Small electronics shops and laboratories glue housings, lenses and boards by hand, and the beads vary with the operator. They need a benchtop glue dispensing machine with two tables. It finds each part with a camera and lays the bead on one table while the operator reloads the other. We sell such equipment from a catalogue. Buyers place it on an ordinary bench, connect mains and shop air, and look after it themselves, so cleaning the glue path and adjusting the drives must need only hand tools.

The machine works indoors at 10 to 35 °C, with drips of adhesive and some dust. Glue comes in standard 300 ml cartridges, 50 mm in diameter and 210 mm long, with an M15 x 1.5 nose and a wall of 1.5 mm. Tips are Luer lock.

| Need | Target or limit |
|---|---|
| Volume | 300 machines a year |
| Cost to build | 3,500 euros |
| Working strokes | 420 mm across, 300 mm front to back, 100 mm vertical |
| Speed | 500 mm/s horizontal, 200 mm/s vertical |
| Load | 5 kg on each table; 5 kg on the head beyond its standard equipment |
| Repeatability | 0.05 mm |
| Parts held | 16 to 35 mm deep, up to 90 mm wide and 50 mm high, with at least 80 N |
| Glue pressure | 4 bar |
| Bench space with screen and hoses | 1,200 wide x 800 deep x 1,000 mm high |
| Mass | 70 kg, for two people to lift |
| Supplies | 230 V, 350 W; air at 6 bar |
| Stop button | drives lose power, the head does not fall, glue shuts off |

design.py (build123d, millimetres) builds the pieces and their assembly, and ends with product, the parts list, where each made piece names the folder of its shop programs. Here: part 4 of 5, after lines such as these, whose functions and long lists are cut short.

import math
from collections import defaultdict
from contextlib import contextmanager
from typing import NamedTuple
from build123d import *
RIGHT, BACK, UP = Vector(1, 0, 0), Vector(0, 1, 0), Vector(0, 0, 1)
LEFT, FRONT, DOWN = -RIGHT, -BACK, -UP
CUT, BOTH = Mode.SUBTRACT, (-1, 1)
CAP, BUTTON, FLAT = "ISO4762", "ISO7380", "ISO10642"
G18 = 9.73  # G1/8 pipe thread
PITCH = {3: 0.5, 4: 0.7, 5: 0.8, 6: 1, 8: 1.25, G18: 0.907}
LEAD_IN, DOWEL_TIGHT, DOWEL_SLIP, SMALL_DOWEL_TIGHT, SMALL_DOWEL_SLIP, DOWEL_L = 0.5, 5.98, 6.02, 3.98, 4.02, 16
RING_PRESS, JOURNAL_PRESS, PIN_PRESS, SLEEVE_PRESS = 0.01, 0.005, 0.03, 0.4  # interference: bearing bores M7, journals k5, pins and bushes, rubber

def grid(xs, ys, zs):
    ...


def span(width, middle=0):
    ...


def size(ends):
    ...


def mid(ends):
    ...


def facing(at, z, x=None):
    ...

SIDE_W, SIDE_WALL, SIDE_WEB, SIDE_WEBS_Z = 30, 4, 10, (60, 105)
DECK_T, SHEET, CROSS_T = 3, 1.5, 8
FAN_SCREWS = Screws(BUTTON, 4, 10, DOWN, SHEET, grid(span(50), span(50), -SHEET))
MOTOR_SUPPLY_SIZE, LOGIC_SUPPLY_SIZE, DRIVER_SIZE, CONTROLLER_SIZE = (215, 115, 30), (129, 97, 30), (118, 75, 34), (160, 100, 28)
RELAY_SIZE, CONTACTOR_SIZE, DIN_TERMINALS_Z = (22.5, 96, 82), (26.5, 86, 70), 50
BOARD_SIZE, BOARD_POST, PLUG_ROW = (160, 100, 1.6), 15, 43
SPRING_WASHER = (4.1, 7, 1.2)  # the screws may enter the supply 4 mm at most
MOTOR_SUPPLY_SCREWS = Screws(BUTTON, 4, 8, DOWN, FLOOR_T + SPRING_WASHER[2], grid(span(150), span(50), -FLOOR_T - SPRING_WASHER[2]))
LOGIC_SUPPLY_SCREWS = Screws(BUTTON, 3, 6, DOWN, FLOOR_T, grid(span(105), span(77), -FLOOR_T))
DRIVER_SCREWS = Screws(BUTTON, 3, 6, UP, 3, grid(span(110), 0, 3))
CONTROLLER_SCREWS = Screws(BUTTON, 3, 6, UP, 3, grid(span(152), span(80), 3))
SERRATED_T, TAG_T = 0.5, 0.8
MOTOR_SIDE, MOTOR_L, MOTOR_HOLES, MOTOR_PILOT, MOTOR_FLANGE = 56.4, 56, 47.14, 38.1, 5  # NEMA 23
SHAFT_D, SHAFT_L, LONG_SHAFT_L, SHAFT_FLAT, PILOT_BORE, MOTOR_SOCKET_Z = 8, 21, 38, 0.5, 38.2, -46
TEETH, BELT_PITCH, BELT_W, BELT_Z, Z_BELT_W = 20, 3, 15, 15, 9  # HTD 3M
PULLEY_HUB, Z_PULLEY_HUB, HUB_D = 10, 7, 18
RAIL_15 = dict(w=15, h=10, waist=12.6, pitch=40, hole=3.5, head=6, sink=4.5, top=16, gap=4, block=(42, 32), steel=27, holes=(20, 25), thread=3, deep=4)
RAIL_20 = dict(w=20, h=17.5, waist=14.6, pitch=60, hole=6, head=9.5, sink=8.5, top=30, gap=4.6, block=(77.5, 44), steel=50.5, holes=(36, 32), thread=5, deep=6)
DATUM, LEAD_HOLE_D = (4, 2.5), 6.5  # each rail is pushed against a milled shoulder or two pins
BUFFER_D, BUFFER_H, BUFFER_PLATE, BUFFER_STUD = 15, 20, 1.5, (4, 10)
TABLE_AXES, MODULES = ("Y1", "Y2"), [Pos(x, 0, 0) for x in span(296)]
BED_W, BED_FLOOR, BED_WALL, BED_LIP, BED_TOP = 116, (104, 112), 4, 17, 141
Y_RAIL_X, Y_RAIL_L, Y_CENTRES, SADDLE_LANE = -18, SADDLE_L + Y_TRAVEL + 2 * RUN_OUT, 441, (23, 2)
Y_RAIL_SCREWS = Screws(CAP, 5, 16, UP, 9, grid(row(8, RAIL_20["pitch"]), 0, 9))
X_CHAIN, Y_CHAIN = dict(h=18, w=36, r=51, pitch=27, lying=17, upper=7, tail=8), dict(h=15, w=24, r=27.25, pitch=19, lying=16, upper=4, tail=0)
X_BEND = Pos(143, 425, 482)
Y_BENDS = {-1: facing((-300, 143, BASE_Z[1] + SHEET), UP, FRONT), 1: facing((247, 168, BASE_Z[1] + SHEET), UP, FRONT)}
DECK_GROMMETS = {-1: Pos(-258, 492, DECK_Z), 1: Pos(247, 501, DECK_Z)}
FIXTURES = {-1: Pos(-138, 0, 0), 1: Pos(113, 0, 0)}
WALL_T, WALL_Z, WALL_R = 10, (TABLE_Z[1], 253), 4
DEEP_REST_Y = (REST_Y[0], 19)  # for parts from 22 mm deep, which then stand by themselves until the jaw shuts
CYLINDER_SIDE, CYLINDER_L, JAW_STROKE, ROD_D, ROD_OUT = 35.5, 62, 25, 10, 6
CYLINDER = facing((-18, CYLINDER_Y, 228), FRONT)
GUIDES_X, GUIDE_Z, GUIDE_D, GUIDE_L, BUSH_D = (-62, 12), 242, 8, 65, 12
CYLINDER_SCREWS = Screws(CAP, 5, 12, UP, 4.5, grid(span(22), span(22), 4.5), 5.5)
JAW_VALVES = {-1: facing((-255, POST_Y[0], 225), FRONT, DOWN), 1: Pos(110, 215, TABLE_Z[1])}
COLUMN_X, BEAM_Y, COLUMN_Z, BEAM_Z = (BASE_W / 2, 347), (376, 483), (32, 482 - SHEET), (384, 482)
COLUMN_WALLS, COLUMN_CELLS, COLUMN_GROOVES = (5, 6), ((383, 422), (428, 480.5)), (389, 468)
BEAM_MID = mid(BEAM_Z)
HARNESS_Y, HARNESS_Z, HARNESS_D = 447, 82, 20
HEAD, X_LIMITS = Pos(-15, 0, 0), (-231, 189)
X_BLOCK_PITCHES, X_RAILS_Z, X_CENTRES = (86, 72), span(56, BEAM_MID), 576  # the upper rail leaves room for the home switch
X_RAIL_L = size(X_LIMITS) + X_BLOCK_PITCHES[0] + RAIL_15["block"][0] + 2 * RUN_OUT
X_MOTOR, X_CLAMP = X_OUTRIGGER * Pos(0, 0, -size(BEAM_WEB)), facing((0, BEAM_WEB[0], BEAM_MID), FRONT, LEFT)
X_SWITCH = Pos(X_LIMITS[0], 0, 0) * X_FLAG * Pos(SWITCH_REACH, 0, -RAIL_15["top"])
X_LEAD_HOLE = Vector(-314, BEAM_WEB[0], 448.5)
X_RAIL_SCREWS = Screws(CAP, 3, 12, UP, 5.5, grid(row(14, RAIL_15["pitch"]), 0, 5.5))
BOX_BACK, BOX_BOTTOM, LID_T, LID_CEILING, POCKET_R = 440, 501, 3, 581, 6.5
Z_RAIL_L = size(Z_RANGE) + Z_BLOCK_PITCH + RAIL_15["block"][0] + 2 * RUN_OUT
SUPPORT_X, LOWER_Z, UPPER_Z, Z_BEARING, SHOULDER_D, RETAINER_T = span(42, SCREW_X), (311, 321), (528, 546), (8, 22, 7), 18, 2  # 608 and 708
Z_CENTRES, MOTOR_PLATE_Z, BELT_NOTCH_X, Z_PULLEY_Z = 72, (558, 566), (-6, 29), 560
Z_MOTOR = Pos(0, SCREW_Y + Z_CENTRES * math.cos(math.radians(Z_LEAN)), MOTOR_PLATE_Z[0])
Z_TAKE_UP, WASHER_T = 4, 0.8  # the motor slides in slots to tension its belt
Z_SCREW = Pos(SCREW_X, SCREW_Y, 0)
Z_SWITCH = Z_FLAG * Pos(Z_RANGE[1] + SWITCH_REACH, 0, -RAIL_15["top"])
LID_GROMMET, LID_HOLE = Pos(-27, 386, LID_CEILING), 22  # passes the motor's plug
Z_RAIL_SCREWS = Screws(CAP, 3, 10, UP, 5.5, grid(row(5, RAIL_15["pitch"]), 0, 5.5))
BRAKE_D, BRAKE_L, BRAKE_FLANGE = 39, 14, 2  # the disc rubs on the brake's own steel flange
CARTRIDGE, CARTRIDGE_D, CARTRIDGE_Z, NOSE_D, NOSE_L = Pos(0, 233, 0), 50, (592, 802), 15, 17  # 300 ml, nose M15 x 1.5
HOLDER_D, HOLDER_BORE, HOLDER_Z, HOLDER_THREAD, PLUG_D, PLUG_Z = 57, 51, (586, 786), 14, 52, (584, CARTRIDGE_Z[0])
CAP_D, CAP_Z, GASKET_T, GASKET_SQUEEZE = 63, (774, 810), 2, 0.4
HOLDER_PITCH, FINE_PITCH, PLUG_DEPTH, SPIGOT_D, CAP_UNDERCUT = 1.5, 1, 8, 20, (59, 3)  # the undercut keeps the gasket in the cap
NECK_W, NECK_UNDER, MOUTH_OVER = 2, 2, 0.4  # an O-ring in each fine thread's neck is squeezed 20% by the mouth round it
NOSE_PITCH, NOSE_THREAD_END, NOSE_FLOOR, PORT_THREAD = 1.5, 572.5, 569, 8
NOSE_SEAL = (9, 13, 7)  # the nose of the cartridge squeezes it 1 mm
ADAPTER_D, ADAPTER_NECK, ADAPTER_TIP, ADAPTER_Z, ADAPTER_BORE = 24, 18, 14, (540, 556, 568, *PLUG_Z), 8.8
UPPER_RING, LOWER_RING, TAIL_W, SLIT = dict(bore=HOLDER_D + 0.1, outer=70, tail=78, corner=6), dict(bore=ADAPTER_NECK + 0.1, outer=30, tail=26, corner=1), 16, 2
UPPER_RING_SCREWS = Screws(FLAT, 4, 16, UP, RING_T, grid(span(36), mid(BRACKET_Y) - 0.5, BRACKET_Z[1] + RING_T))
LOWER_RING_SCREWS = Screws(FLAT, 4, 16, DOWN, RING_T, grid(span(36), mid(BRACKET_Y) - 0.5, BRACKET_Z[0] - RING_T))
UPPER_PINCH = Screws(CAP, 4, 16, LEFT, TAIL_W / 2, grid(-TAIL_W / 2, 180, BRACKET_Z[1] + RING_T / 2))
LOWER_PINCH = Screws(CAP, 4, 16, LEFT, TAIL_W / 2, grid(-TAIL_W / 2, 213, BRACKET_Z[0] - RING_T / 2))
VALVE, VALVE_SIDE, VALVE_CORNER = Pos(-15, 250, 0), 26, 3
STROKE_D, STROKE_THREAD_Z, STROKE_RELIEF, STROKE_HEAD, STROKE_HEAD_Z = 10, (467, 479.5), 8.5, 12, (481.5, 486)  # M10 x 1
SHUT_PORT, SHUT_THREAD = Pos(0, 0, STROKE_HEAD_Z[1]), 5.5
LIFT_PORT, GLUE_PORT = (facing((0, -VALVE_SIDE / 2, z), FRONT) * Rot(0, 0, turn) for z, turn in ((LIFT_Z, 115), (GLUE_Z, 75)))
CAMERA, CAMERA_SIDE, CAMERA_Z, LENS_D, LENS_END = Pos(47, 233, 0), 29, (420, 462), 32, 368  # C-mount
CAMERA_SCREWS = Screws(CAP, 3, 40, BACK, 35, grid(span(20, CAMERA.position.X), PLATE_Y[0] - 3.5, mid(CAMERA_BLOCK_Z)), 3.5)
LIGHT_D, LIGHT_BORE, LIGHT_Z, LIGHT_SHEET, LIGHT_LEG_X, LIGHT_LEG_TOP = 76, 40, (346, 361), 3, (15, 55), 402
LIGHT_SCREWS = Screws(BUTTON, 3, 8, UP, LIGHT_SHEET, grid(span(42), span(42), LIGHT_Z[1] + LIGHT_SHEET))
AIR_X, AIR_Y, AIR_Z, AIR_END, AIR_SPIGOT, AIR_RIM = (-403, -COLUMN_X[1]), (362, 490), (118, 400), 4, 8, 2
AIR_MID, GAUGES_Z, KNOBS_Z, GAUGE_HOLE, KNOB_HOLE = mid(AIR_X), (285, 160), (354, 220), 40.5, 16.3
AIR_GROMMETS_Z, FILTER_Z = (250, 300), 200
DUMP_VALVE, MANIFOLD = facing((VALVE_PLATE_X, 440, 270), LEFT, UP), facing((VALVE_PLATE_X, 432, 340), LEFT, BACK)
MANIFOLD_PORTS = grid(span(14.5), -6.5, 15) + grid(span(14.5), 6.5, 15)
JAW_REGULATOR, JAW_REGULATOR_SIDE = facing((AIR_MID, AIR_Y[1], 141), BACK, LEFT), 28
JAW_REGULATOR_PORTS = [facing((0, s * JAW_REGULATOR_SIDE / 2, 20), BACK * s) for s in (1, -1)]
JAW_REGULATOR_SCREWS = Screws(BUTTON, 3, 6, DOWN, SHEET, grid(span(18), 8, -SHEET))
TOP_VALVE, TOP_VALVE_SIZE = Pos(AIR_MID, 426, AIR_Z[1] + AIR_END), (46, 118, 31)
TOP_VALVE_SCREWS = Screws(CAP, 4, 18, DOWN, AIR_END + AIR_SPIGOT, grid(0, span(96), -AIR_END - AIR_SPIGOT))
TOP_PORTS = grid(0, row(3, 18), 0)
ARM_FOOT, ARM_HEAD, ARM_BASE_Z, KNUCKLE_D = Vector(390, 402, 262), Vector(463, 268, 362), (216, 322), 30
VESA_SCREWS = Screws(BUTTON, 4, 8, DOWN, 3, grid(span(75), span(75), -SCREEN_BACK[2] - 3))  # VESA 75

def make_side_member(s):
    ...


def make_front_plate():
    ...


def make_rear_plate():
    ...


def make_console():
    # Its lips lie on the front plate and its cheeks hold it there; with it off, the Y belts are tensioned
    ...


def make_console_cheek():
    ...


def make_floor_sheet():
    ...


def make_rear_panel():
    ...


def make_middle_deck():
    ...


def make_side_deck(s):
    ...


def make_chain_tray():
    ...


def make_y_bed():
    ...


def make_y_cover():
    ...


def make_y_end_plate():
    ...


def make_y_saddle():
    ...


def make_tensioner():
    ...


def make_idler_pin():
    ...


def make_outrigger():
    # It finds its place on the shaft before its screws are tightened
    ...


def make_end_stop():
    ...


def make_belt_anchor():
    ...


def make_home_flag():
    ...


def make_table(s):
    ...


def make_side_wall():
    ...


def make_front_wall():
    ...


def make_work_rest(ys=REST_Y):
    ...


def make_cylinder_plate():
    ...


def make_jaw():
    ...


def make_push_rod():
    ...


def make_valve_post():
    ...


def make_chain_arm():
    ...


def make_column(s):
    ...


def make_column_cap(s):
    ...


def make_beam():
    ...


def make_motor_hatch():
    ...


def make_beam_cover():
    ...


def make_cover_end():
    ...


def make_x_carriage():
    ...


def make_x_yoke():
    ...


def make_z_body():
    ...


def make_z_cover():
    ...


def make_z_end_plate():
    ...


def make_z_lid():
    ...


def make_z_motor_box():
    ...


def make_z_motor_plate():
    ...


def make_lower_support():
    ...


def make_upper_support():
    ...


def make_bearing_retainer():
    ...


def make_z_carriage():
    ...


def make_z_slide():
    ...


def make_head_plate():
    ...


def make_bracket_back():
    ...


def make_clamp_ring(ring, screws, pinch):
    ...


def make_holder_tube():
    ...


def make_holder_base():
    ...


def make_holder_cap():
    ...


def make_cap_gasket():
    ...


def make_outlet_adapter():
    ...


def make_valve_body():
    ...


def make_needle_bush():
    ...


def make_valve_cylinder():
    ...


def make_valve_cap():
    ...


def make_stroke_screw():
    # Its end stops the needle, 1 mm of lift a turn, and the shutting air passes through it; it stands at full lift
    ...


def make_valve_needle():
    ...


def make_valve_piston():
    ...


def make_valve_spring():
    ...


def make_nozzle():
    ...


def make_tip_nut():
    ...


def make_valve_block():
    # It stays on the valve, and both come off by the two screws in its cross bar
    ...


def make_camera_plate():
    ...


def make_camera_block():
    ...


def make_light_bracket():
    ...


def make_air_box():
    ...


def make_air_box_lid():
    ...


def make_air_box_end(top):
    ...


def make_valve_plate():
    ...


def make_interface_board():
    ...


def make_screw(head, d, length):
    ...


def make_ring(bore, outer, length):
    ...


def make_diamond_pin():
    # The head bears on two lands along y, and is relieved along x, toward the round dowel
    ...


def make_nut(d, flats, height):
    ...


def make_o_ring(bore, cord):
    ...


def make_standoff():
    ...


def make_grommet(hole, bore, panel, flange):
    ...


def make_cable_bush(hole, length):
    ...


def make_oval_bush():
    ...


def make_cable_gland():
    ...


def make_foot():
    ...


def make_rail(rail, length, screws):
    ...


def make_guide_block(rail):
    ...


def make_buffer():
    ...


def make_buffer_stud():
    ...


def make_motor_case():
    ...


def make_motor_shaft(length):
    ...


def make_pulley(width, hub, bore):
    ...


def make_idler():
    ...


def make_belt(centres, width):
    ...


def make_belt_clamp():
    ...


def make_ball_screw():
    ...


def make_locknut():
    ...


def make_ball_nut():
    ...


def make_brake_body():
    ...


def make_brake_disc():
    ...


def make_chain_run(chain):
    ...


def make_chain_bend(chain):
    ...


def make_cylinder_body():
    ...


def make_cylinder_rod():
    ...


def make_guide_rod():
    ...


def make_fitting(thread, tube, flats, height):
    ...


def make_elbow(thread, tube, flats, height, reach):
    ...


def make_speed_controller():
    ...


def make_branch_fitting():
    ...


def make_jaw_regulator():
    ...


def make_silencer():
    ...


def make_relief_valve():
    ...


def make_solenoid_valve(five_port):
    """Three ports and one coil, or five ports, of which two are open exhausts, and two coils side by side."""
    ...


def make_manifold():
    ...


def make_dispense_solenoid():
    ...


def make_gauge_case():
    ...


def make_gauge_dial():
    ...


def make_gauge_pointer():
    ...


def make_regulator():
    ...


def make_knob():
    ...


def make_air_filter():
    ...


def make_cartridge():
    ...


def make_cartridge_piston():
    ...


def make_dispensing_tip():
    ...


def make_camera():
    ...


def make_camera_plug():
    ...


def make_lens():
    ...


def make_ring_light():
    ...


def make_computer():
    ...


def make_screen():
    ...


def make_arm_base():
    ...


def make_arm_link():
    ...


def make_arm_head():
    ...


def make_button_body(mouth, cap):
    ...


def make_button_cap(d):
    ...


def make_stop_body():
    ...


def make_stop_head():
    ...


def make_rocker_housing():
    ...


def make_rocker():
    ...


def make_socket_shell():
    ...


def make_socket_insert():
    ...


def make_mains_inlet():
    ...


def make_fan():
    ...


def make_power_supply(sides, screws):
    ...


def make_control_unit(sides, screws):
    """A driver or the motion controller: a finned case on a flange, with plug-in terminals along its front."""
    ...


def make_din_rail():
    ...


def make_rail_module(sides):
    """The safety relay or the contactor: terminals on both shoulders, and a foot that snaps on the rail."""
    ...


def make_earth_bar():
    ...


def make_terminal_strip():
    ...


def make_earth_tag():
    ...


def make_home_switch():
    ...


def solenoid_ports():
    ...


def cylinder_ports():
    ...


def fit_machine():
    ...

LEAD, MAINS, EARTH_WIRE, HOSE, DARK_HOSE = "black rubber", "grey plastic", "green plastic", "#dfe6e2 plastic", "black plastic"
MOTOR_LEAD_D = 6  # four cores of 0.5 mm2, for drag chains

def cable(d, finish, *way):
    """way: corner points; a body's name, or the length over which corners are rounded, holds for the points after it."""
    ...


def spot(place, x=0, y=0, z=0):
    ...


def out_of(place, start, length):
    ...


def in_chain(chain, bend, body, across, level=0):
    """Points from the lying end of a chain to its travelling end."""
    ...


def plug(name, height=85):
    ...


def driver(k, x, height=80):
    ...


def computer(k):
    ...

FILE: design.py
def bridge_wiring():
    head = lambda x, y, z: spot(HEAD, x, y, z)
    column_x = -mid(COLUMN_X)
    climb = lambda y, z, x=0: [(-250, HARNESS_Y + y, HARNESS_Z + z), (column_x + x, HARNESS_Y + y, HARNESS_Z + z)]
    over = lambda y, x=0: [(column_x + x, 458 + y, 440), (column_x + x, 458 + y, 508), (column_x - 22, 436 + y, 506)]
    chain = lambda across: in_chain(X_CHAIN, X_BEND, "X carriage", across, 3)
    into_box = lambda y, z: [head(-58, 392 + y, 625), *out_of(HEAD * LID_GROMMET * Pos(-4, y, 0), 40, z - 40)]
    to_right = lambda y: [head(-45, 385, 610), head(25, y, 602), head(70, y - 20, 575), "Z slide", 50, head(195, y - 40, 545), head(75, 255, 525)]
    return [
        cable(MOTOR_LEAD_D, LEAD, *driver(0, 35), (-250, 330, 78), 15, *climb(-3, -4, 3), (column_x, HARNESS_Y - 3, BEAM_MID), spot(X_MOTOR, -80, 0, MOTOR_SOCKET_Z), spot(X_MOTOR, -MOTOR_SIDE / 2, 0, MOTOR_SOCKET_Z)),
        cable(3, LEAD, *plug("X home", 96), (-235, 330, 96), *climb(-4, 5, -4), (column_x, HARNESS_Y + 3, BEAM_MID + 2), (-302, HARNESS_Y + 3, BEAM_MID + 4), X_LEAD_HOLE + BACK * 20, X_LEAD_HOLE + FRONT * 12, spot(X_SWITCH, 2, 7, 8)),
        cable(MOTOR_LEAD_D, LEAD, *driver(3, 35, 85), (-240, 340, 85), 20, *climb(1, 1, -3), 27, *over(-6)[:2], (-372, 452, 520), (-372, 412, 516), *chain(-9), *into_box(2, -6), head(-39, 390, 556), head(-41, 394, 516),
              spot(HEAD * Z_MOTOR, -MOTOR_SIDE / 2, 0, MOTOR_SOCKET_Z)),
        cable(3.5, LEAD, *plug("head", 92), (-230, 345, 92), *climb(5, 4, -4), *over(0), *chain(-3), *into_box(-3, -9), head(-34, 362, 576), head(-20, 338, 577), spot(HEAD * Z_SWITCH, 14.5, 0, 2)),
        cable(2.5, LEAD, "X carriage", spot(HEAD * Z_SWITCH, 5, -7, 2), head(-5, 348, 525), head(-5, 348, 306), spot(HEAD * Z_SCREW, -BRAKE_D / 2, 0, LOWER_Z[0] - 8)),
        cable(5, LEAD, *computer(0), (560, 300, 170), ARM_FOOT + Vector(-32, -60, 66), ARM_FOOT + Vector(-32, 55, 66), (358, 465, 440), (355, 505, 440), (-300, 495, 440), (-375, 490, 505), (-365, 436, 500), *chain(9),
              *to_right(345), *out_of(HEAD * CAMERA, CAMERA_Z[1] + 28, 28)[::-1]),
        cable(3, LEAD, *plug("head", 80), (-240, 355, 78), *climb(5, -4, 4), *over(6), *chain(3), *to_right(335), head(82, 250, 490), head(102, 250, 440), head(96, 245, 358), spot(HEAD * CAMERA, LIGHT_D / 2 - 1, 8, mid(LIGHT_Z))),
    ]


def hoses():
    head = lambda x, y, z: spot(HEAD, x, y, z)
    valve, cartridge = HEAD * VALVE, HEAD * CARTRIDGE
    fitting = lambda place, length=30: out_of(place, 8, length)
    elbow = lambda place, length=35: [spot(place, 10, 0, 13), spot(place, 10 + length, 0, 13)]
    manifold = lambda k: fitting(MANIFOLD * Pos(MANIFOLD_PORTS[k]), 21)
    regulator = lambda k, x, s: out_of(facing((AIR_MID + x, AIR_Y[0] + 26, KNOBS_Z[k]), UP * s), 6, 28)
    gauge = lambda k: out_of(facing((AIR_MID, AIR_Y[0], GAUGES_Z[k]), BACK), 26, 30)
    top = lambda k: fitting(TOP_VALVE * facing(TOP_PORTS[k], DOWN), 28)
    dump = [fitting(DUMP_VALVE * port, 24) for port in solenoid_ports()]
    jaws_in, jaws_out = (JAW_REGULATOR * port for port in JAW_REGULATOR_PORTS)
    to_head = lambda x, z, across: [(AIR_MID + x, 468, 346 + z), (AIR_MID + x, 468, AIR_GROMMETS_Z[1] + z), 60, (AIR_MID + x, 605 + across, AIR_GROMMETS_Z[1] + z), (AIR_MID + 2 * x, 580 + across, 430), 27, (-385, 432 + across, 515),
                                    *in_chain(X_CHAIN, X_BEND, "X carriage", across, -3)]
    lines = [
        cable(4, HOSE, *out_of(facing((AIR_MID, AIR_Y[1], FILTER_Z), FRONT), 26, 26), (-385, 438, 232), (-392, 480, 232), *dump[1][::-1]),
        cable(4, HOSE, *dump[0], (-392, 412, 305), *manifold(0)[::-1]),
        *[cable(4, HOSE, *manifold(k + 2), (-397, 410, KNOBS_Z[k] - 42), *regulator(k, -7, -1)[::-1]) for k in range(2)],
        *[cable(4, HOSE, *regulator(k, 7, -1), (AIR_MID + 7, 418, KNOBS_Z[k] - 34), *gauge(k)[::-1]) for k in range(2)],
        cable(4, DARK_HOSE, *manifold(1), (-394, 455, AIR_GROMMETS_Z[0] + 18), *grid(AIR_MID, (468, 560), AIR_GROMMETS_Z[0] - 2), (AIR_MID + 20, 540, FILTER_Z), *fitting(jaws_in, 20)[::-1]),
        cable(6, HOSE, *regulator(1, 0, 1), (-394, 398, 285), (-390, 408, 350), *top(0)[::-1]),
        cable(6, HOSE, *regulator(0, 0, 1), (-392, 440, 372), *to_head(0, 3.4, 0), 70, head(-85, 390, 630), "Z slide", head(-92, 320, 750), head(-50, 270, 846), *out_of(cartridge, CAP_Z[1] + 8, 34)[::-1]),
        cable(6, HOSE, *top(1), *to_head(-3.5, -2, -8), 50, head(-100, 380, 640), head(-75, 290, 620), "Z slide", head(-45, 255, 565), *fitting(valve * SHUT_PORT, 36)[::-1]),
        cable(6, HOSE, *top(2), *to_head(3.5, -2, 8), 50, head(-108, 385, 645), head(-82, 285, 623), "Z slide", head(-58, 235, 530), *elbow(valve * LIFT_PORT)[::-1]),
        cable(8, "#8d8d96 plastic", "Z slide", 50, *out_of(cartridge, ADAPTER_Z[0] - 8, -25), head(6, 205, 450), spot(valve * GLUE_PORT, 32, 0, 15), spot(valve * GLUE_PORT, 10, 0, 15)),
    ]
    for k, (s, axis, side) in enumerate(zip(BOTH, TABLE_AXES, ("left", "right"))):
        table, ports, hole = f"{axis} table", [fitting(JAW_VALVES[s] * port) for port in solenoid_ports()], DECK_GROMMETS[s]
        by_air, by_wire = ([(-312, 235, 228)], [(-283, 240, 215), (-281, 140, 205)]) if s < 0 else ([(205, 262, 195), (165, 176, 186)], [(200, 255, 214)])
        lines.append(cable(4, DARK_HOSE, *fitting(jaws_out * Pos(5 * s, 0, 0), 45), (AIR_MID + 20, 580 + 3 * s, 80), spot(Y_BENDS[s], -425, 3, -45), spot(Y_BENDS[s], -400, 3, 10), *in_chain(Y_CHAIN, Y_BENDS[s], table, 3), *by_air, *ports[0][::-1]))
        lines.append(cable(3, LEAD, *plug(f"{side} jaw", 95), spot(hole, 0, -150, -32), spot(hole, z=-30), spot(hole, z=22), *in_chain(Y_CHAIN, Y_BENDS[s], table, -3), *by_wire, *out_of(JAW_VALVES[s] * Pos(40, 0, 0), 17, 22)[::-1]))
        for port, end in zip(ports[1:], cylinder_ports()):
            lines.append(cable(4, DARK_HOSE, table, *port, *([] if s < 0 else [port[1] + UP * 35]), spot(FIXTURES[s], 30, 195, CYLINDER.position.Z + end.position.Z / 8), *elbow(FIXTURES[s] * CYLINDER * end, 32)[::-1]))
    return lines


if __name__ == "__main__":
    bench = fit_machine()

    def copies(name, piece):
        return [place * piece for place in bench.places[name]]

    assembly = Compound(children=[
        *copies("Left side member", make_side_member(-1)),  # Left side member
        *copies("Harness bush", make_cable_bush(HARNESS_D, SIDE_W)),  # Harness bush
        *copies("Front plate", make_front_plate()),  # Front plate
        *copies("Small dowel", make_ring(0, 4, DOWEL_L)),  # Small dowel
        *copies("Diamond pin", make_diamond_pin()),  # Diamond pin
        *copies("Right side member", make_side_member(1)),  # Right side member
        *copies("Floor sheet", make_floor_sheet()),  # Floor sheet
        *copies("Motor supply", make_power_supply(MOTOR_SUPPLY_SIZE, MOTOR_SUPPLY_SCREWS)),  # Motor supply
        *copies("Spring washer", make_ring(*SPRING_WASHER)),  # Spring washer
        *copies("Logic supply", make_power_supply(LOGIC_SUPPLY_SIZE, LOGIC_SUPPLY_SCREWS)),  # Logic supply
        *copies("Stepper driver", make_control_unit(DRIVER_SIZE, DRIVER_SCREWS)),  # Stepper driver
        *copies("Motion controller", make_control_unit(CONTROLLER_SIZE, CONTROLLER_SCREWS)),  # Motion controller
        *copies("Terminal strip", make_terminal_strip()),  # Terminal strip
        *copies("DIN rail", make_din_rail()),  # DIN rail
        *copies("Safety relay", make_rail_module(RELAY_SIZE)),  # Safety relay
        *copies("Contactor", make_rail_module(CONTACTOR_SIZE)),  # Contactor
        *copies("Earth bar", make_earth_bar()),  # Earth bar
        *copies("Serrated washer", make_ring(4.3, 8, SERRATED_T)),  # Serrated washer
        *copies("Earth tag", make_earth_tag()),  # Earth tag
        *copies("Earth nut", make_nut(4, 7, 3.2)),  # Earth nut
        *copies("Standoff", make_standoff()),  # Standoff
        *copies("Interface board", make_interface_board()),  # Interface board
        *copies("Rear plate", make_rear_plate()),  # Rear plate
        *copies("Foot", make_foot()),  # Foot
        *copies("Y bed", make_y_bed()),  # Y bed
        *copies("Lead bush", make_cable_bush(LEAD_HOLE_D, size(BED_FLOOR))),  # Lead bush
        *copies("Y rail", make_rail(RAIL_20, Y_RAIL_L, Y_RAIL_SCREWS)),  # Y rail
        *copies("Y block", make_guide_block(RAIL_20)),  # Y block
        *copies("Buffer stud", make_buffer_stud()),  # Buffer stud
        *copies("Buffer", make_buffer()),  # Buffer
        *copies("Home switch", make_home_switch()),  # Home switch
        *copies("Motor case", make_motor_case()),  # Motor case
        *copies("Motor shaft", make_motor_shaft(LONG_SHAFT_L)),  # Motor shaft
        *copies("Outrigger", make_outrigger()),  # Outrigger
        *copies("Outboard bearing inner", make_ring(8, 10.5, 5)),  # Outboard bearing inner
        *copies("Outboard bearing outer", make_ring(10.6, 16, 5)),  # Outboard bearing outer
        *copies("Pulley", make_pulley(BELT_W, PULLEY_HUB, SHAFT_D)),  # Pulley
        *copies("Set screw", make_screw("ISO4026", 4, 5)),  # Set screw
        *copies("Tensioner", make_tensioner()),  # Tensioner
        *copies("Idler", make_idler()),  # Idler
        *copies("Idler bearing inner", make_ring(5, 6.9, 5)),  # Idler bearing inner
        *copies("Idler bearing outer", make_ring(7, 11, 5)),  # Idler bearing outer
        *copies("Idler pin", make_idler_pin()),  # Idler pin
        *copies("Y saddle", make_y_saddle()),  # Y saddle
        *copies("Belt anchor", make_belt_anchor()),  # Belt anchor
        *copies("Belt clamp", make_belt_clamp()),  # Belt clamp
        *copies("Home flag", make_home_flag()),  # Home flag
        *copies("Y belt", make_belt(Y_CENTRES, BELT_W)),  # Y belt
        *copies("Console", make_console()),  # Console
        *copies("Start button", make_button_body(17, 11)),  # Start button
        *copies("Start button ring", make_ring(11.1, 17, 2)),  # Start button ring
        *copies("Start button cap", make_button_cap(11)),  # Start button cap
        *copies("Button nut", make_nut(19, 22, 3)),  # Button nut
        *copies("Push button", make_button_body(14.6, 14.5)),  # Push button
        *copies("Push button cap", make_button_cap(14.5)),  # Push button cap
        *copies("Emergency stop", make_stop_body()),  # Emergency stop
        *copies("Emergency stop head", make_stop_head()),  # Emergency stop head
        *copies("Emergency stop nut", make_nut(22, 26, 5)),  # Emergency stop nut
        *copies("Mains switch", make_rocker_housing()),  # Mains switch
        *copies("Mains switch rocker", make_rocker()),  # Mains switch rocker
        *copies("Pendant socket", make_socket_shell()),  # Pendant socket
        *copies("Pendant socket insert", make_socket_insert()),  # Pendant socket insert
        *copies("Console cheek", make_console_cheek()),  # Console cheek
        *copies("Rear panel", make_rear_panel()),  # Rear panel
        *copies("Fan", make_fan()),  # Fan
        *copies("Mains inlet", make_mains_inlet()),  # Mains inlet
        *copies("Cable gland", make_cable_gland()),  # Cable gland
        *copies("Gland nut", make_nut(20, 26, 6)),  # Gland nut
        *copies("Middle deck", make_middle_deck()),  # Middle deck
        *copies("Left deck", make_side_deck(-1)),  # Left deck
        *copies("Small grommet", make_grommet(12, 8, DECK_T, 16)),  # Small grommet
        *copies("Chain tray", make_chain_tray()),  # Chain tray
        *copies("Y cover", make_y_cover()),  # Y cover
        *copies("Y end plate", make_y_end_plate()),  # Y end plate
        *copies("Right deck", make_side_deck(1)),  # Right deck
        *copies("Dowel", make_ring(0, 6, DOWEL_L)),  # Dowel
        *copies("Left table", make_table(-1)),  # Left table
        *copies("Valve post", make_valve_post()),  # Valve post
        *copies("Jaw solenoid", make_solenoid_valve(True)),  # Jaw solenoid
        *copies("Small fitting", make_fitting(5, 4, 10, 16.7)),  # Small fitting
        *copies("Cylinder plate", make_cylinder_plate()),  # Cylinder plate
        *copies("Guide bush", make_ring(GUIDE_D, BUSH_D + PIN_PRESS, WALL_T)),  # Guide bush
        *copies("Jaw cylinder", make_cylinder_body()),  # Jaw cylinder
        *copies("Jaw cylinder rod", make_cylinder_rod()),  # Jaw cylinder rod
        *copies("Speed controller", make_speed_controller()),  # Speed controller
        *copies("Push rod", make_push_rod()),  # Push rod
        *copies("Guide rod", make_guide_rod()),  # Guide rod
        *copies("Jaw", make_jaw()),  # Jaw
        *copies("Front wall", make_front_wall()),  # Front wall
        *copies("Work rest", make_work_rest()),  # Work rest
        *copies("Side wall", make_side_wall()),  # Side wall
        *copies("Chain arm", make_chain_arm()),  # Chain arm
        *copies("Y chain run", make_chain_run(Y_CHAIN)),  # Y chain run
        *copies("Y chain bend", make_chain_bend(Y_CHAIN)),  # Y chain bend
        *copies("Right table", make_table(1)),  # Right table
        *copies("Beam", make_beam()),  # Beam
        *copies("X rail", make_rail(RAIL_15, X_RAIL_L, X_RAIL_SCREWS)),  # X rail
        *copies("X carriage", make_x_carriage()),  # X carriage
        *copies("X block", make_guide_block(RAIL_15)),  # X block
        *copies("End stop", make_end_stop()),  # End stop
        *copies("X belt", make_belt(X_CENTRES, BELT_W)),  # X belt
        *copies("Motor hatch", make_motor_hatch()),  # Motor hatch
        *copies("Left column", make_column(-1)),  # Left column
        *copies("Column bush", make_cable_bush(HARNESS_D, COLUMN_WALLS[0])),  # Column bush
        *copies("Left column cap", make_column_cap(-1)),  # Left column cap
        *copies("Right column", make_column(1)),  # Right column
        *copies("Right column cap", make_column_cap(1)),  # Right column cap
        *copies("Oval bush", make_oval_bush()),  # Oval bush
        *copies("X yoke", make_x_yoke()),  # X yoke
        *copies("Cover end", make_cover_end()),  # Cover end
        *copies("Beam cover", make_beam_cover()),  # Beam cover
        *copies("Z body", make_z_body()),  # Z body
        *copies("Datum pin", make_ring(0, 4, DOWEL_L / 2)),  # Datum pin
        *copies("Z motor plate", make_z_motor_plate()),  # Z motor plate
        *copies("Z motor case", make_motor_case()),  # Z motor case
        *copies("Z motor shaft", make_motor_shaft(SHAFT_L)),  # Z motor shaft
        *copies("Z motor pulley", make_pulley(Z_BELT_W, Z_PULLEY_HUB, SHAFT_D)),  # Z motor pulley
        *copies("Motor washer", make_ring(4.3, 9, WASHER_T)),  # Motor washer
        *copies("Motor nut", make_nut(4, 7, 5)),  # Motor nut
        *copies("Z rail", make_rail(RAIL_15, Z_RAIL_L, Z_RAIL_SCREWS)),  # Z rail
        *copies("Z block", make_guide_block(RAIL_15)),  # Z block
        *copies("Z carriage", make_z_carriage()),  # Z carriage
        *copies("Ball screw", make_ball_screw()),  # Ball screw
        *copies("Ball nut", make_ball_nut()),  # Ball nut
        *copies("Upper support", make_upper_support()),  # Upper support
        *copies("Angular bearing inner", make_ring(8, 12.5, 7)),  # Angular bearing inner
        *copies("Angular bearing outer", make_ring(12.6, 22, 7)),  # Angular bearing outer
        *copies("Lower support", make_lower_support()),  # Lower support
        *copies("Radial bearing inner", make_ring(8, 12.5, 7)),  # Radial bearing inner
        *copies("Radial bearing outer", make_ring(12.6, 22, 7)),  # Radial bearing outer
        *copies("Bearing retainer", make_bearing_retainer()),  # Bearing retainer
        *copies("Brake", make_brake_body()),  # Brake
        *copies("Brake disc", make_brake_disc()),  # Brake disc
        *copies("Bearing spacer", make_ring(8.05, 12, 4)),  # Bearing spacer
        *copies("Locknut", make_locknut()),  # Locknut
        *copies("Screw pulley", make_pulley(Z_BELT_W, Z_PULLEY_HUB, 6)),  # Screw pulley
        *copies("Z belt", make_belt(Z_CENTRES, Z_BELT_W)),  # Z belt
        *copies("Z slide", make_z_slide()),  # Z slide
        *copies("Z motor box", make_z_motor_box()),  # Z motor box
        *copies("Z cover", make_z_cover()),  # Z cover
        *copies("Z end plate", make_z_end_plate()),  # Z end plate
        *copies("Z lid", make_z_lid()),  # Z lid
        *copies("Lid grommet", make_grommet(LID_HOLE, 18, LID_T, 26)),  # Lid grommet
        *copies("Head plate", make_head_plate()),  # Head plate
        *copies("Valve block", make_valve_block()),  # Valve block
        *copies("Valve body", make_valve_body()),  # Valve body
        *copies("Nozzle seal", make_o_ring(10, 1.5)),  # Nozzle seal

        *copies("Nozzle", make_nozzle()),  # Nozzle
        *copies("Needle seal", make_o_ring(4, 1.5)),  # Needle seal
        *copies("Needle bush", make_needle_bush()),  # Needle bush
        *copies("Valve cylinder", make_valve_cylinder()),  # Valve cylinder
        *copies("Valve needle", make_valve_needle()),  # Valve needle
        *copies("Valve piston", make_valve_piston()),  # Valve piston
        *copies("Piston nut", make_nut(3, 5.5, 4)),  # Piston nut
        *copies("Piston seal", make_o_ring(14.5, 2)),  # Piston seal
        *copies("Valve spring", make_valve_spring()),  # Valve spring
        *copies("Cap seal", make_o_ring(18.5, 1)),  # Cap seal
        *copies("Valve cap", make_valve_cap()),  # Valve cap
        *copies("Stroke screw", make_stroke_screw()),  # Stroke screw
        *copies("Stroke locknut", make_nut(STROKE_D, 16, 5)),  # Stroke locknut
        *copies("Stem seal", make_o_ring(5.5, 1)),  # Stem seal
        *copies("Air fitting", make_fitting(5, 6, 12, 19)),  # Air fitting
        *copies("Air elbow", make_elbow(5, 6, 8, 13, 21)),  # Air elbow
        *copies("Glue elbow", make_elbow(G18, 8, 13, 15, 23.5)),  # Glue elbow
        *copies("Dispensing tip", make_dispensing_tip()),  # Dispensing tip
        *copies("Tip nut", make_tip_nut()),  # Tip nut
        *copies("Bracket back", make_bracket_back()),  # Bracket back
        *copies("Upper clamp ring", make_clamp_ring(UPPER_RING, UPPER_RING_SCREWS, UPPER_PINCH)),  # Upper clamp ring
        *copies("Lower clamp ring", make_clamp_ring(LOWER_RING, LOWER_RING_SCREWS, LOWER_PINCH)),  # Lower clamp ring
        *copies("Camera plate", make_camera_plate()),  # Camera plate
        *copies("Light bracket", make_light_bracket()),  # Light bracket
        *copies("Ring light", make_ring_light()),  # Ring light
        *copies("Camera block", make_camera_block()),  # Camera block
        *copies("Camera", make_camera()),  # Camera
        *copies("Camera plug", make_camera_plug()),  # Camera plug
        *copies("Lens", make_lens()),  # Lens
        *copies("Holder tube", make_holder_tube()),  # Holder tube
        *copies("Holder base", make_holder_base()),  # Holder base
        *copies("Base seal", make_o_ring(PLUG_D - NECK_UNDER, 1.5)),  # Base seal
        *copies("Cartridge", make_cartridge()),  # Cartridge
        *copies("Cartridge piston", make_cartridge_piston()),  # Cartridge piston
        *copies("Outlet adapter", make_outlet_adapter()),  # Outlet adapter
        *copies("Adapter seal", make_o_ring(SPIGOT_D - NECK_UNDER, 1.5)),  # Adapter seal
        *copies("Nose seal", make_ring(*NOSE_SEAL)),  # Nose seal
        *copies("Glue fitting", make_fitting(G18, 8, 14, 21)),  # Glue fitting
        *copies("Cap gasket", make_cap_gasket()),  # Cap gasket
        *copies("Holder cap", make_holder_cap()),  # Holder cap
        *copies("Cap fitting", make_fitting(G18, 6, 13, 19)),  # Cap fitting
        *copies("Relief valve", make_relief_valve()),  # Relief valve
        *copies("X chain run", make_chain_run(X_CHAIN)),  # X chain run
        *copies("X chain bend", make_chain_bend(X_CHAIN)),  # X chain bend
        *copies("Air box", make_air_box()),  # Air box
        *copies("Jaw regulator", make_jaw_regulator()),  # Jaw regulator
        *copies("Branch fitting", make_branch_fitting()),  # Branch fitting
        *copies("Gauge dial", make_gauge_dial()),  # Gauge dial
        *copies("Gauge case", make_gauge_case()),  # Gauge case
        *copies("Gauge pointer", make_gauge_pointer()),  # Gauge pointer
        *copies("Gauge ring nut", make_ring(40, 46, 5)),  # Gauge ring nut
        *copies("Regulator", make_regulator()),  # Regulator
        *copies("Panel nut", make_nut(16, 19, 3)),  # Panel nut
        *copies("White knob", make_knob()),  # White knob
        *copies("Black knob", make_knob()),  # Black knob
        *copies("Air filter", make_air_filter()),  # Air filter
        *copies("Large grommet", make_grommet(20, 15, SHEET, 25)),  # Large grommet
        *copies("Valve plate", make_valve_plate()),  # Valve plate
        *copies("Dump valve", make_solenoid_valve(False)),  # Dump valve
        *copies("Silencer", make_silencer()),  # Silencer
        *copies("Manifold", make_manifold()),  # Manifold
        *copies("Air box bottom", make_air_box_end(False)),  # Air box bottom
        *copies("Air box top", make_air_box_end(True)),  # Air box top
        *copies("Dispense solenoid", make_dispense_solenoid()),  # Dispense solenoid
        *copies("Air box lid", make_air_box_lid()),  # Air box lid
        *copies("Deep work rest", make_work_rest(DEEP_REST_Y)),  # Deep work rest
        *copies("Arm base", make_arm_base()),  # Arm base
        *copies("Arm link", make_arm_link()),  # Arm link
        *copies("Arm head", make_arm_head()),  # Arm head
        *copies("Panel computer", make_computer()),  # Panel computer
        *copies("Screen", make_screen()),  # Screen
        *copies("Button screw M3x10", make_screw(BUTTON, 3, 10)),  # Button screw M3x10
        *copies("Button screw M3x20", make_screw(BUTTON, 3, 20)),  # Button screw M3x20
        *copies("Button screw M3x25", make_screw(BUTTON, 3, 25)),  # Button screw M3x25
        *copies("Button screw M3x5", make_screw(BUTTON, 3, 5)),  # Button screw M3x5
        *copies("Button screw M3x6", make_screw(BUTTON, 3, 6)),  # Button screw M3x6
        *copies("Button screw M3x8", make_screw(BUTTON, 3, 8)),  # Button screw M3x8
        *copies("Button screw M4x10", make_screw(BUTTON, 4, 10)),  # Button screw M4x10
        *copies("Button screw M4x12", make_screw(BUTTON, 4, 12)),  # Button screw M4x12
        *copies("Button screw M4x16", make_screw(BUTTON, 4, 16)),  # Button screw M4x16
        *copies("Button screw M4x25", make_screw(BUTTON, 4, 25)),  # Button screw M4x25
        *copies("Button screw M4x6", make_screw(BUTTON, 4, 6)),  # Button screw M4x6
        *copies("Button screw M4x8", make_screw(BUTTON, 4, 8)),  # Button screw M4x8
        *copies("Cap screw M3x10", make_screw(CAP, 3, 10)),  # Cap screw M3x10
        *copies("Cap screw M3x12", make_screw(CAP, 3, 12)),  # Cap screw M3x12
        *copies("Cap screw M3x20", make_screw(CAP, 3, 20)),  # Cap screw M3x20
        *copies("Cap screw M3x40", make_screw(CAP, 3, 40)),  # Cap screw M3x40
        *copies("Cap screw M3x50", make_screw(CAP, 3, 50)),  # Cap screw M3x50
        *copies("Cap screw M3x8", make_screw(CAP, 3, 8)),  # Cap screw M3x8
        *copies("Cap screw M4x12", make_screw(CAP, 4, 12)),  # Cap screw M4x12
        *copies("Cap screw M4x16", make_screw(CAP, 4, 16)),  # Cap screw M4x16
        *copies("Cap screw M4x18", make_screw(CAP, 4, 18)),  # Cap screw M4x18
        *copies("Cap screw M4x20", make_screw(CAP, 4, 20)),  # Cap screw M4x20
        *copies("Cap screw M4x25", make_screw(CAP, 4, 25)),  # Cap screw M4x25
        *copies("Cap screw M4x30", make_screw(CAP, 4, 30)),  # Cap screw M4x30
        *copies("Cap screw M4x35", make_screw(CAP, 4, 35)),  # Cap screw M4x35
        *copies("Cap screw M4x40", make_screw(CAP, 4, 40)),  # Cap screw M4x40
        *copies("Cap screw M5x12", make_screw(CAP, 5, 12)),  # Cap screw M5x12
        *copies("Cap screw M5x14", make_screw(CAP, 5, 14)),  # Cap screw M5x14
        *copies("Cap screw M5x16", make_screw(CAP, 5, 16)),  # Cap screw M5x16
        *copies("Cap screw M5x8", make_screw(CAP, 5, 8)),  # Cap screw M5x8
        *copies("Cap screw M6x16", make_screw(CAP, 6, 16)),  # Cap screw M6x16
        *copies("Cap screw M6x20", make_screw(CAP, 6, 20)),  # Cap screw M6x20
        *copies("Countersunk screw M3x8", make_screw(FLAT, 3, 8)),  # Countersunk screw M3x8
        *copies("Countersunk screw M4x16", make_screw(FLAT, 4, 16)),  # Countersunk screw M4x16
        *copies("Countersunk screw M4x20", make_screw(FLAT, 4, 20)),  # Countersunk screw M4x20
        *copies("Countersunk screw M4x25", make_screw(FLAT, 4, 25)),  # Countersunk screw M4x25
        *copies("Countersunk screw M4x30", make_screw(FLAT, 4, 30)),  # Countersunk screw M4x30
        *copies("Countersunk screw M5x14", make_screw(FLAT, 5, 14)),  # Countersunk screw M5x14
        *copies("Countersunk screw M6x45", make_screw(FLAT, 6, 45)),  # Countersunk screw M6x45
    ])

    def made(finish, material, *names):
        return {name: {"folder": name.lower().replace(" ", "_"), "material": material, "finish": finish} for name in names}

    def unit(name, material, parts):
        """A bought unit; parts gives each piece its finish, its grams and its threads."""
        return {piece: {"bought": name, "material": material, "finish": finish, "grams": grams, **({"threads": list(threads)} if threads else {})} for piece, (finish, grams, *threads) in parts.items()}

    def thread(male, d, start, end, pitch=None):
        ends = [[0, 0, p] if isinstance(p, (int, float)) else list(p) for p in (start, end)]
        return {"male": male, "d": d, "pitch": pitch or PITCH[d], "from": ends[0], "to": ends[1]}

    def tapped(s, depth):
        return [thread(False, s.d, p - s.way * s.grip, p - s.way * (s.grip + depth)) for p in s.seats]

    def ports(places, depth=6):
        return [thread(False, 5, *out_of(place, 0, -depth)) for place in places]

    def block_threads(rail):
        return [thread(False, rail["thread"], p, p + DOWN * rail["deep"]) for p in grid(*map(span, rail["holes"]), rail["top"])]

    def joint(name, kind, on, moves, place, axis=None, limits=None):
        return {"name": name, "type": kind, "on": on, "moves": moves, "at": list(place.position), "axis": list(axis or Plane(place).z_dir), **({"range": list(limits)} if limits else {})}

    SILVER, BLACK, BLUE, STEEL = "#c9c9cf anodised aluminium", "#232426 anodised aluminium", "#1c96cf anodised aluminium", "stainless steel"
    PROFILE, PLATE, BENDING = "aluminium 6063-T6", "aluminium 6061-T6", "aluminium 5052-H32"
    BUFFER = "rubber stop buffer 15 x 20, 70 Shore A, bonded to a plate with stud M4 x 10"
    pieces = {
        **made(SILVER, PROFILE, "Left side member", "Right side member", "Console", "Y bed", "Y cover", "Left column", "Right column", "Beam", "Beam cover", "Z body", "Z cover"),
        **made(SILVER, PLATE, "Front plate", "Rear plate", "Y saddle", "Tensioner", "Outrigger", "End stop", "Belt anchor", "Cover end", "X carriage", "X yoke", "Z motor plate",
               "Lower support", "Upper support", "Z carriage", "Z slide", "Z lid", "Air box top", "Air box bottom", "Valve plate"),
        **made(SILVER, BENDING, "Middle deck", "Left deck", "Right deck", "Chain tray", "Y end plate", "Left column cap", "Right column cap", "Motor hatch", "Z end plate", "Z motor box", "Light bracket"),
        **made(BLACK, PLATE, "Left table", "Right table", "Side wall", "Front wall", "Work rest", "Deep work rest", "Cylinder plate", "Jaw", "Push rod", "Valve post", "Chain arm", "Head plate", "Holder tube", "Holder base", "Holder cap",
               "Valve body", "Valve cylinder", "Valve cap", "Tip nut", "Valve block", "Camera plate", "Camera block"),
        **made(BLUE, PLATE, "Bracket back", "Upper clamp ring", "Lower clamp ring"),
        **made(STEEL, "stainless steel 304", "Console cheek", "Home flag", "Bearing retainer"),
        **made(STEEL, "stainless steel 303", "Idler pin", "Outlet adapter", "Stroke screw"),
        **made("blackened steel", "stainless steel 303", "Nozzle"),
        **made("ground steel", "stainless steel 420", "Valve needle"),
        **made("bronze", "phosphor bronze", "Needle bush"),
        **made("aluminium", BENDING, "Floor sheet"),
        **made("zinc steel", "galvanised steel DX51D", "Rear panel"),
        **made("black paint", "steel DC01", "Air box", "Air box lid"),
        **made("brass", "brass C360", "Valve piston"),
        **made("black rubber", "rubber NBR", "Cap gasket"),
        **made("steel", "spring steel", "Valve spring"),
        **made("green", "FR4", "Interface board"),
        **bench.fasteners,
        **{piece: {"bought": name} for piece, name in {
            "Set screw": "ISO4026 M4x5", "Earth nut": "ISO4032 M4", "Motor nut": "ISO10511 M4", "Motor washer": "ISO7089 M4", "Dowel": "ISO2338 6x16", "Idler bearing inner": "BEARING 685", "Idler bearing outer": "BEARING 685",
            "Radial bearing inner": "BEARING 608", "Radial bearing outer": "BEARING 608", "Outboard bearing inner": "BEARING 688", "Outboard bearing outer": "BEARING 688", "Small dowel": "ISO2338 4x16", "Datum pin": "ISO2338 4x8",
            "Piston nut": "ISO10511 M3", "Piston seal": "ORING 14.5x2", "Cap seal": "ORING 18.5x1", "Stem seal": "ORING 5.5x1", "Base seal": "ORING 50x1.5", "Adapter seal": "ORING 18x1.5"}.items()},
        "Stroke locknut": {"bought": "ISO4035 M10x1", "finish": STEEL},
        **{piece: {"bought": name, "material": "rubber FKM"} for piece, name in {"Needle seal": "ORING 4x1.5", "Nozzle seal": "ORING 10x1.5"}.items()},
        **unit("diamond locating pin, hardened, shank 3 m6 x 8, head 4.98 x 8 with lands of 1", "steel", {"Diamond pin": ("ground steel", 1.2)}),
        **unit("sealing sleeve 9 x 13 x 7, FKM", "rubber FKM", {"Nose seal": ("black rubber", 0.9)}),
        **unit("rubber foot with stud 30 x 20, M8 x 20, 39 kg", "rubber", {"Foot": ("black rubber", 34, thread(True, 8, 0, 20))}),
        **unit("profile rail and carriage 20, standard, 484 long, 17.8 kN", "bearing steel", {"Y rail": ("ground steel", 1070), "Y block": ("ground steel", 300, *block_threads(RAIL_20))}),
        **unit("profile rail and carriage miniature 15, standard, 572 long, 4.61 kN", "bearing steel", {"X rail": ("ground steel", 606), "X block": ("ground steel", 59, *block_threads(RAIL_15))}),
        **unit("profile rail and carriage miniature 15, standard, 210 long, 4.61 kN", "bearing steel", {"Z rail": ("ground steel", 223), "Z block": ("ground steel", 59, *block_threads(RAIL_15))}),
        **unit("hybrid stepper motor 57HS56 (NEMA 23), 2.8 A, 1.2 N m, shaft 8 x 38 with a flat", "steel", {"Motor case": ("black paint", 670), "Motor shaft": ("ground steel", 36)}),
        **unit("hybrid stepper motor 57HS56 (NEMA 23), 2.8 A, 1.2 N m, shaft 8 x 21 with a flat", "steel", {"Z motor case": ("black paint", 670), "Z motor shaft": ("ground steel", 30)}),
        **unit("timing pulley 20-3M-15, bore 8, one set screw", "aluminium", {"Pulley": ("aluminium", 16, thread(False, 4, (0, 4, -BELT_W / 2 - 5), (0, 9, -BELT_W / 2 - 5)))}),
        **unit("timing pulley 20-3M-09, bore 8, one set screw", "aluminium", {"Z motor pulley": ("aluminium", 11, thread(False, 4, (0, 4, -Z_BELT_W / 2 - 5), (0, 9, -Z_BELT_W / 2 - 5)))}),
        **unit("timing pulley 20-3M-09, bore 6, one set screw", "aluminium", {"Screw pulley": ("aluminium", 12, thread(False, 4, (0, 3, -Z_BELT_W / 2 - 5), (0, 9, -Z_BELT_W / 2 - 5)))}),
        **unit("toothed idler pulley HTD 3M, 20 teeth, 15 mm belt, bore 11", "aluminium", {"Idler": ("aluminium", 8)}),
        **{piece: entry for name, width, kind, centres in (("X belt", BELT_W, "open", X_CENTRES), ("Y belt", BELT_W, "open", Y_CENTRES), ("Z belt", Z_BELT_W, "endless", Z_CENTRES))
           for piece, entry in unit(f"timing belt round-tooth 3 mm, {width} wide, {kind}, {2 * centres + TEETH * BELT_PITCH} long", "neoprene rubber, glass-fibre cords", {name: ("black rubber", round(width * centres / 190))}).items()},
        **unit("toothed clamp plate HTD 3M, 42 x 15", "aluminium", {"Belt clamp": ("aluminium", 6)}),
        **unit(BUFFER, "rubber, 70 shore a", {"Buffer": ("black rubber", 4)}),
        **unit(BUFFER, "steel", {"Buffer stud": ("zinc steel", 3, thread(True, BUFFER_STUD[0], 0, -BUFFER_STUD[1]))}),
        **unit("slotted optical home sensor 24 V, NPN", "PBT", {"Home switch": ("black plastic", 3)}),
        **unit("ball screw and nut 12 x 10, thread 211 long, 3.8 kN", "bearing steel", {"Ball screw": ("ground steel", 205, thread(True, 8, UPPER_Z[1] + 1, UPPER_Z[1] + 12, 1)), "Ball nut": ("ground steel", 140)}),
        **unit("angular contact ball bearing 708, 8 x 22 x 7", "bearing steel", {"Angular bearing inner": ("ground steel", 4), "Angular bearing outer": ("ground steel", 8)}),
        **unit("square bearing locknut M8 x 1, 14 x 6.5, with locking screw", "steel", {"Locknut": ("blackened steel", 7, thread(False, 8, 0, 6.5, 1))}),
        **unit("ground bearing spacer 8 x 12 x 4", "steel", {"Bearing spacer": ("ground steel", 2)}),
        **unit("spring-applied brake 0.32 N m, 24 V 5 W, bore 6, 39 x 14, with steel flange", "steel", {"Brake": ("zinc steel", 85), "Brake disc": ("black plastic", 8)}),
        **unit("drag chain 15 x 27, R 51", "PA6", {"X chain run": ("#2c2e2f plastic", 150), "X chain bend": ("#2c2e2f plastic", 120)}),
        **unit("drag chain 12 x 15, R 27", "PA6", {"Y chain run": ("#2c2e2f plastic", 60), "Y chain bend": ("#2c2e2f plastic", 35)}),
        **unit("double-acting compact air cylinder ISO 21287, bore 20, stroke 25, rod tapped M6", "aluminium", {"Jaw cylinder": ("dark grey paint", 153, *tapped(CYLINDER_SCREWS, 10), *ports(cylinder_ports())),
                                                                            "Jaw cylinder rod": (STEEL, 33, thread(False, 6, JAW_STROKE + ROD_OUT, JAW_STROKE + ROD_OUT - 12))}),
        **unit("ground shaft 8 x 65, one end tapped M4", "hardened shaft steel", {"Guide rod": ("blackened steel", 25, thread(False, 4, 0, 10))}),
        **unit("sintered bronze bush 8 x 12 x 10", "sintered bronze", {"Guide bush": ("bronze", 4)}),
        **unit("pneumatic solenoid valve 5/2, bistable, two coils, M5, 24 V DC 2 W", "aluminium", {"Jaw solenoid": ("dark grey paint", 70, *ports(solenoid_ports()))}),
        **unit("pneumatic solenoid valve 3/2, normally closed, M5, 24 V DC 2 W", "aluminium", {"Dump valve": ("aluminium", 70, *ports(solenoid_ports()))}),
        **unit("pneumatic solenoid valve 5/2, base-ported M5, 24 V DC 3 W", "aluminium", {"Dispense solenoid": ("black plastic", 320, *tapped(TOP_VALVE_SCREWS, 8), *ports([facing(p, DOWN) for p in TOP_PORTS]))}),
        **unit("air manifold, four ports M5", "aluminium", {"Manifold": ("aluminium", 50, *ports([Pos(p) for p in MANIFOLD_PORTS]))}),
        **unit("one-touch fitting M5, 4 mm tube, straight, 10 bar", "brass", {"Small fitting": ("nickel", 4, thread(True, 5, 0, -4))}),
        **unit("one-way flow control elbow M5, meter-out, 4 mm tube, with locknut", "brass", {"Speed controller": ("nickel", 9, thread(True, 5, 0, -4))}),
        **unit("one-touch branch Y M5, two 4 mm tubes, swivelling, 10 bar", "PBT", {"Branch fitting": ("black plastic", 7, thread(True, 5, 0, -4))}),
        **unit("miniature air pressure regulator with gauge and locking knob, relieving, M5, 0.5 to 4 bar", "zinc", {"Jaw regulator": ("dark grey paint", 95, *tapped(JAW_REGULATOR_SCREWS, 6), *ports(JAW_REGULATOR_PORTS))}),
        **unit("one-touch fitting M5, 6 mm tube, straight, 10 bar", "brass", {"Air fitting": ("nickel", 8, thread(True, 5, 0, -4))}),
        **unit("one-touch fitting G1/8, 6 mm tube, straight, 10 bar", "brass", {"Cap fitting": ("nickel", 10, thread(True, G18, 0, -6))}),
        **unit("one-touch fitting G1/8, 8 mm tube, straight, 10 bar", "brass", {"Glue fitting": ("nickel", 13, thread(True, G18, 0, -6))}),
        **unit("one-touch elbow M5, 6 mm tube, swivelling, 10 bar", "brass", {"Air elbow": ("nickel", 9, thread(True, 5, 0, -4))}),
        **unit("one-touch elbow G1/8, 8 mm tube, swivelling, 10 bar", "PBT", {"Glue elbow": ("#6f8fe0 plastic", 14, thread(True, G18, 0, -6))}),
        **unit("sintered exhaust silencer M5", "brass", {"Silencer": ("brass", 3, thread(True, 5, 0, -4))}),
        **unit("miniature relief valve M5, 6 bar, with pull tab", "brass", {"Relief valve": ("nickel", 4, thread(True, 5, 0, -4))}),
        **unit("panel pressure gauge 40, 0 to 10 bar, push-in", "steel", {"Gauge case": ("chrome", 70, thread(True, 40, 0, -20, 1)), "Gauge dial": ("white paint", 2), "Gauge pointer": ("black paint", 0.2)}),
        **unit("ring nut M40 x 1", "brass", {"Gauge ring nut": ("nickel", 16, thread(False, 40, 0, 5, 1))}),
        **unit("miniature air pressure regulator, panel mount, 0.5 to 7 bar", "zinc", {"Regulator": ("dark grey paint", 95, thread(True, 16, -SHEET, 5, 1))}),
        **unit("push-on regulator knob 18, white", "ABS", {"White knob": ("white plastic", 4)}),
        **unit("push-on regulator knob 18, black", "ABS", {"Black knob": ("black plastic", 4)}),
        **unit("miniature air filter 5 um, bulkhead inlet for 8 mm tube", "zinc", {"Air filter": ("aluminium", 110, thread(True, 16, -SHEET, 10, 1))}),
        **unit("panel nut M16 x 1", "brass", {"Panel nut": ("blackened steel", 3, thread(False, 16, 0, 3, 1))}),
        **unit("glue cartridge 300 ml, filled", "HDPE", {"Cartridge": ("white plastic", 365, thread(True, NOSE_D, CARTRIDGE_Z[0] - NOSE_L, CARTRIDGE_Z[0] - 2, NOSE_PITCH)), "Cartridge piston": ("white plastic", 8)}),
        **unit("Luer lock dispensing tip 16 G", "PP", {"Dispensing tip": ("dark grey plastic", 0.6)}),
        **unit("GigE machine vision camera 29 x 29 x 42, C-mount, PoE 3 W, with screw-lock plug", "aluminium", {"Camera": ("light grey paint", 70, thread(False, 25.4, CAMERA_Z[0], CAMERA_Z[0] + 6, 0.794), *tapped(CAMERA_SCREWS.moved(CAMERA.inverse()), 6)),
                                                                                       "Camera plug": ("black plastic", 15)}),
        **unit("C-mount lens 25 mm", "aluminium", {"Lens": ("black paint", 80, thread(True, 25.4, CAMERA_Z[0], CAMERA_Z[0] + 4, 0.794))}),
        **unit("blue LED ring light 76 x 40, 24 V 4 W", "aluminium", {"Ring light": ("black paint", 110, *tapped(LIGHT_SCREWS, 6))}),
        **unit("15 inch panel computer 24 V 40 W, PoE port, VESA 75", "aluminium", {"Panel computer": ("#33373a paint", 2900, *tapped(VESA_SCREWS, 6)), "Screen": ("#d5d6df plastic", 450)}),
        **unit("jointed monitor arm, VESA 75", "aluminium", {"Arm base": ("black paint", 190), "Arm link": ("#2b2f44 paint", 400), "Arm head": ("black paint", 160)}),
        **unit("vandal-proof push button GQ19, 1 NO, 24 V ring lamp", "stainless steel 304", {"Start button": (STEEL, 22, thread(True, 19, 0, -16, 1)), "Start button ring": ("#58d878 plastic", 0.3), "Start button cap": (STEEL, 2.5)}),
        **unit("vandal-proof push button GQ19, 1 NO, 3 A", "stainless steel 304", {"Push button": (STEEL, 22, thread(True, 19, 0, -16, 1)), "Push button cap": (STEEL, 3)}),
        **unit("panel nut M19 x 1", "brass", {"Button nut": ("nickel", 4, thread(False, 19, 0, 3, 1))}),
        **unit("low emergency stop button 22 mm, 32 mm head, twist release, 2 NC", "PA6", {"Emergency stop": ("#d8b878 plastic", 40, thread(True, 22, 0, -13, 1.5)), "Emergency stop head": ("#a8202c plastic", 9)}),
        **unit("panel nut M22 x 1.5", "PA6", {"Emergency stop nut": ("grey plastic", 3, thread(False, 22, 0, 5, 1.5))}),
        **unit("mains rocker switch KCD4, two poles, 230 V 16 A, with neon", "PA6", {"Mains switch": ("black plastic", 11), "Mains switch rocker": ("#e8321e plastic", 4)}),
        **unit("D-sub socket DE-9, panel mount", "steel", {"Pendant socket": ("nickel", 5), "Pendant socket insert": ("#2f6596 plastic", 2)}),
        **unit("IEC appliance inlet C14, 10 A, with fuse T4 A, snap-in, 1.5 mm panel", "PA6", {"Mains inlet": ("black plastic", 17)}),
        **unit("fan 6025, 24 V 2 W, corners tapped M4", "PBT", {"Fan": ("black plastic", 55, *tapped(FAN_SCREWS, 25))}),
        **unit("enclosed power supply 36 V 200 W, 5.9 A, 215 x 115 x 30", "aluminium", {"Motor supply": ("aluminium", 660, *tapped(MOTOR_SUPPLY_SCREWS, 5))}),
        **unit("enclosed power supply 24 V 108 W, 4.5 A, 129 x 97 x 30", "aluminium", {"Logic supply": ("aluminium", 340, *tapped(LOGIC_SUPPLY_SCREWS, 5))}),
        **unit("microstepping driver 20 to 50 V, 4.2 A, 118 x 75 x 34", "aluminium", {"Stepper driver": ("black paint", 280)}),
        **unit("four-axis Ethernet motion controller 24 V 6 W", "aluminium", {"Motion controller": ("dark grey paint", 420)}),
        **unit("two-channel safety relay 24 V with monitored reset, three contacts 6 A", "PA6", {"Safety relay": ("yellow plastic", 190)}),
        **unit("modular contactor, coil 24 V DC 3 W, two poles 230 V 20 A and a mirror contact", "PA6", {"Contactor": ("light grey plastic", 160)}),
        **unit("earth bar, six screw terminals of 2.5 mm2, 72 x 9 x 9", "brass", {"Earth bar": ("nickel", 44)}),
        **unit("DIN rail 35 x 7.5, 84 long", "steel", {"DIN rail": ("zinc steel", 29)}),
        **unit("terminal strip, 5 poles, 2.5 mm2, 450 V, 24 A, with feet", "PA6", {"Terminal strip": ("white plastic", 25)}),
        **unit("serrated lock washer M4, DIN 6798 A", "spring steel", {"Serrated washer": ("zinc steel", 0.1)}),
        **unit("spring lock washer M4, DIN 7980, square section, 4.1 x 7 x 1.2", "spring steel", {"Spring washer": ("zinc steel", 0.2)}),
        **unit("earth lug, tinned, for an M4 stud and 2.5 mm2", "copper", {"Earth tag": ("tin", 1)}),
        **unit("board pillar M3, 15 high, with stud", "brass", {"Standoff": ("brass", 3, thread(True, 3, 0, -6), thread(False, 3, BOARD_POST, BOARD_POST - 6))}),
        **unit("rubber cable bush 6.5 x 8", "rubber", {"Lead bush": ("black rubber", 0.2)}),
        **unit("rubber cable bush 20 x 5", "rubber", {"Column bush": ("black rubber", 0.5)}),
        **unit("rubber cable bush 20 x 30", "rubber", {"Harness bush": ("black rubber", 2.2)}),
        **unit("oval rubber cable bush 14 x 26", "rubber", {"Oval bush": ("black rubber", 0.5)}),
        **unit("cable gland M20 x 1.5, nylon, with an insert for three cables", "PA6", {"Cable gland": ("black plastic", 13, thread(True, 20, 0, -8, 1.5))}),
        **unit("gland locknut M20 x 1.5, nylon", "PA6", {"Gland nut": ("black plastic", 2, thread(False, 20, 0, 6, 1.5))}),
        **unit("open grommet 22/18", "rubber", {"Lid grommet": ("black rubber", 2)}),
        **unit("open grommet 20/15", "rubber", {"Large grommet": ("black rubber", 2)}),
        **unit("open grommet 12/8", "rubber", {"Small grommet": ("black rubber", 1)}),
    }
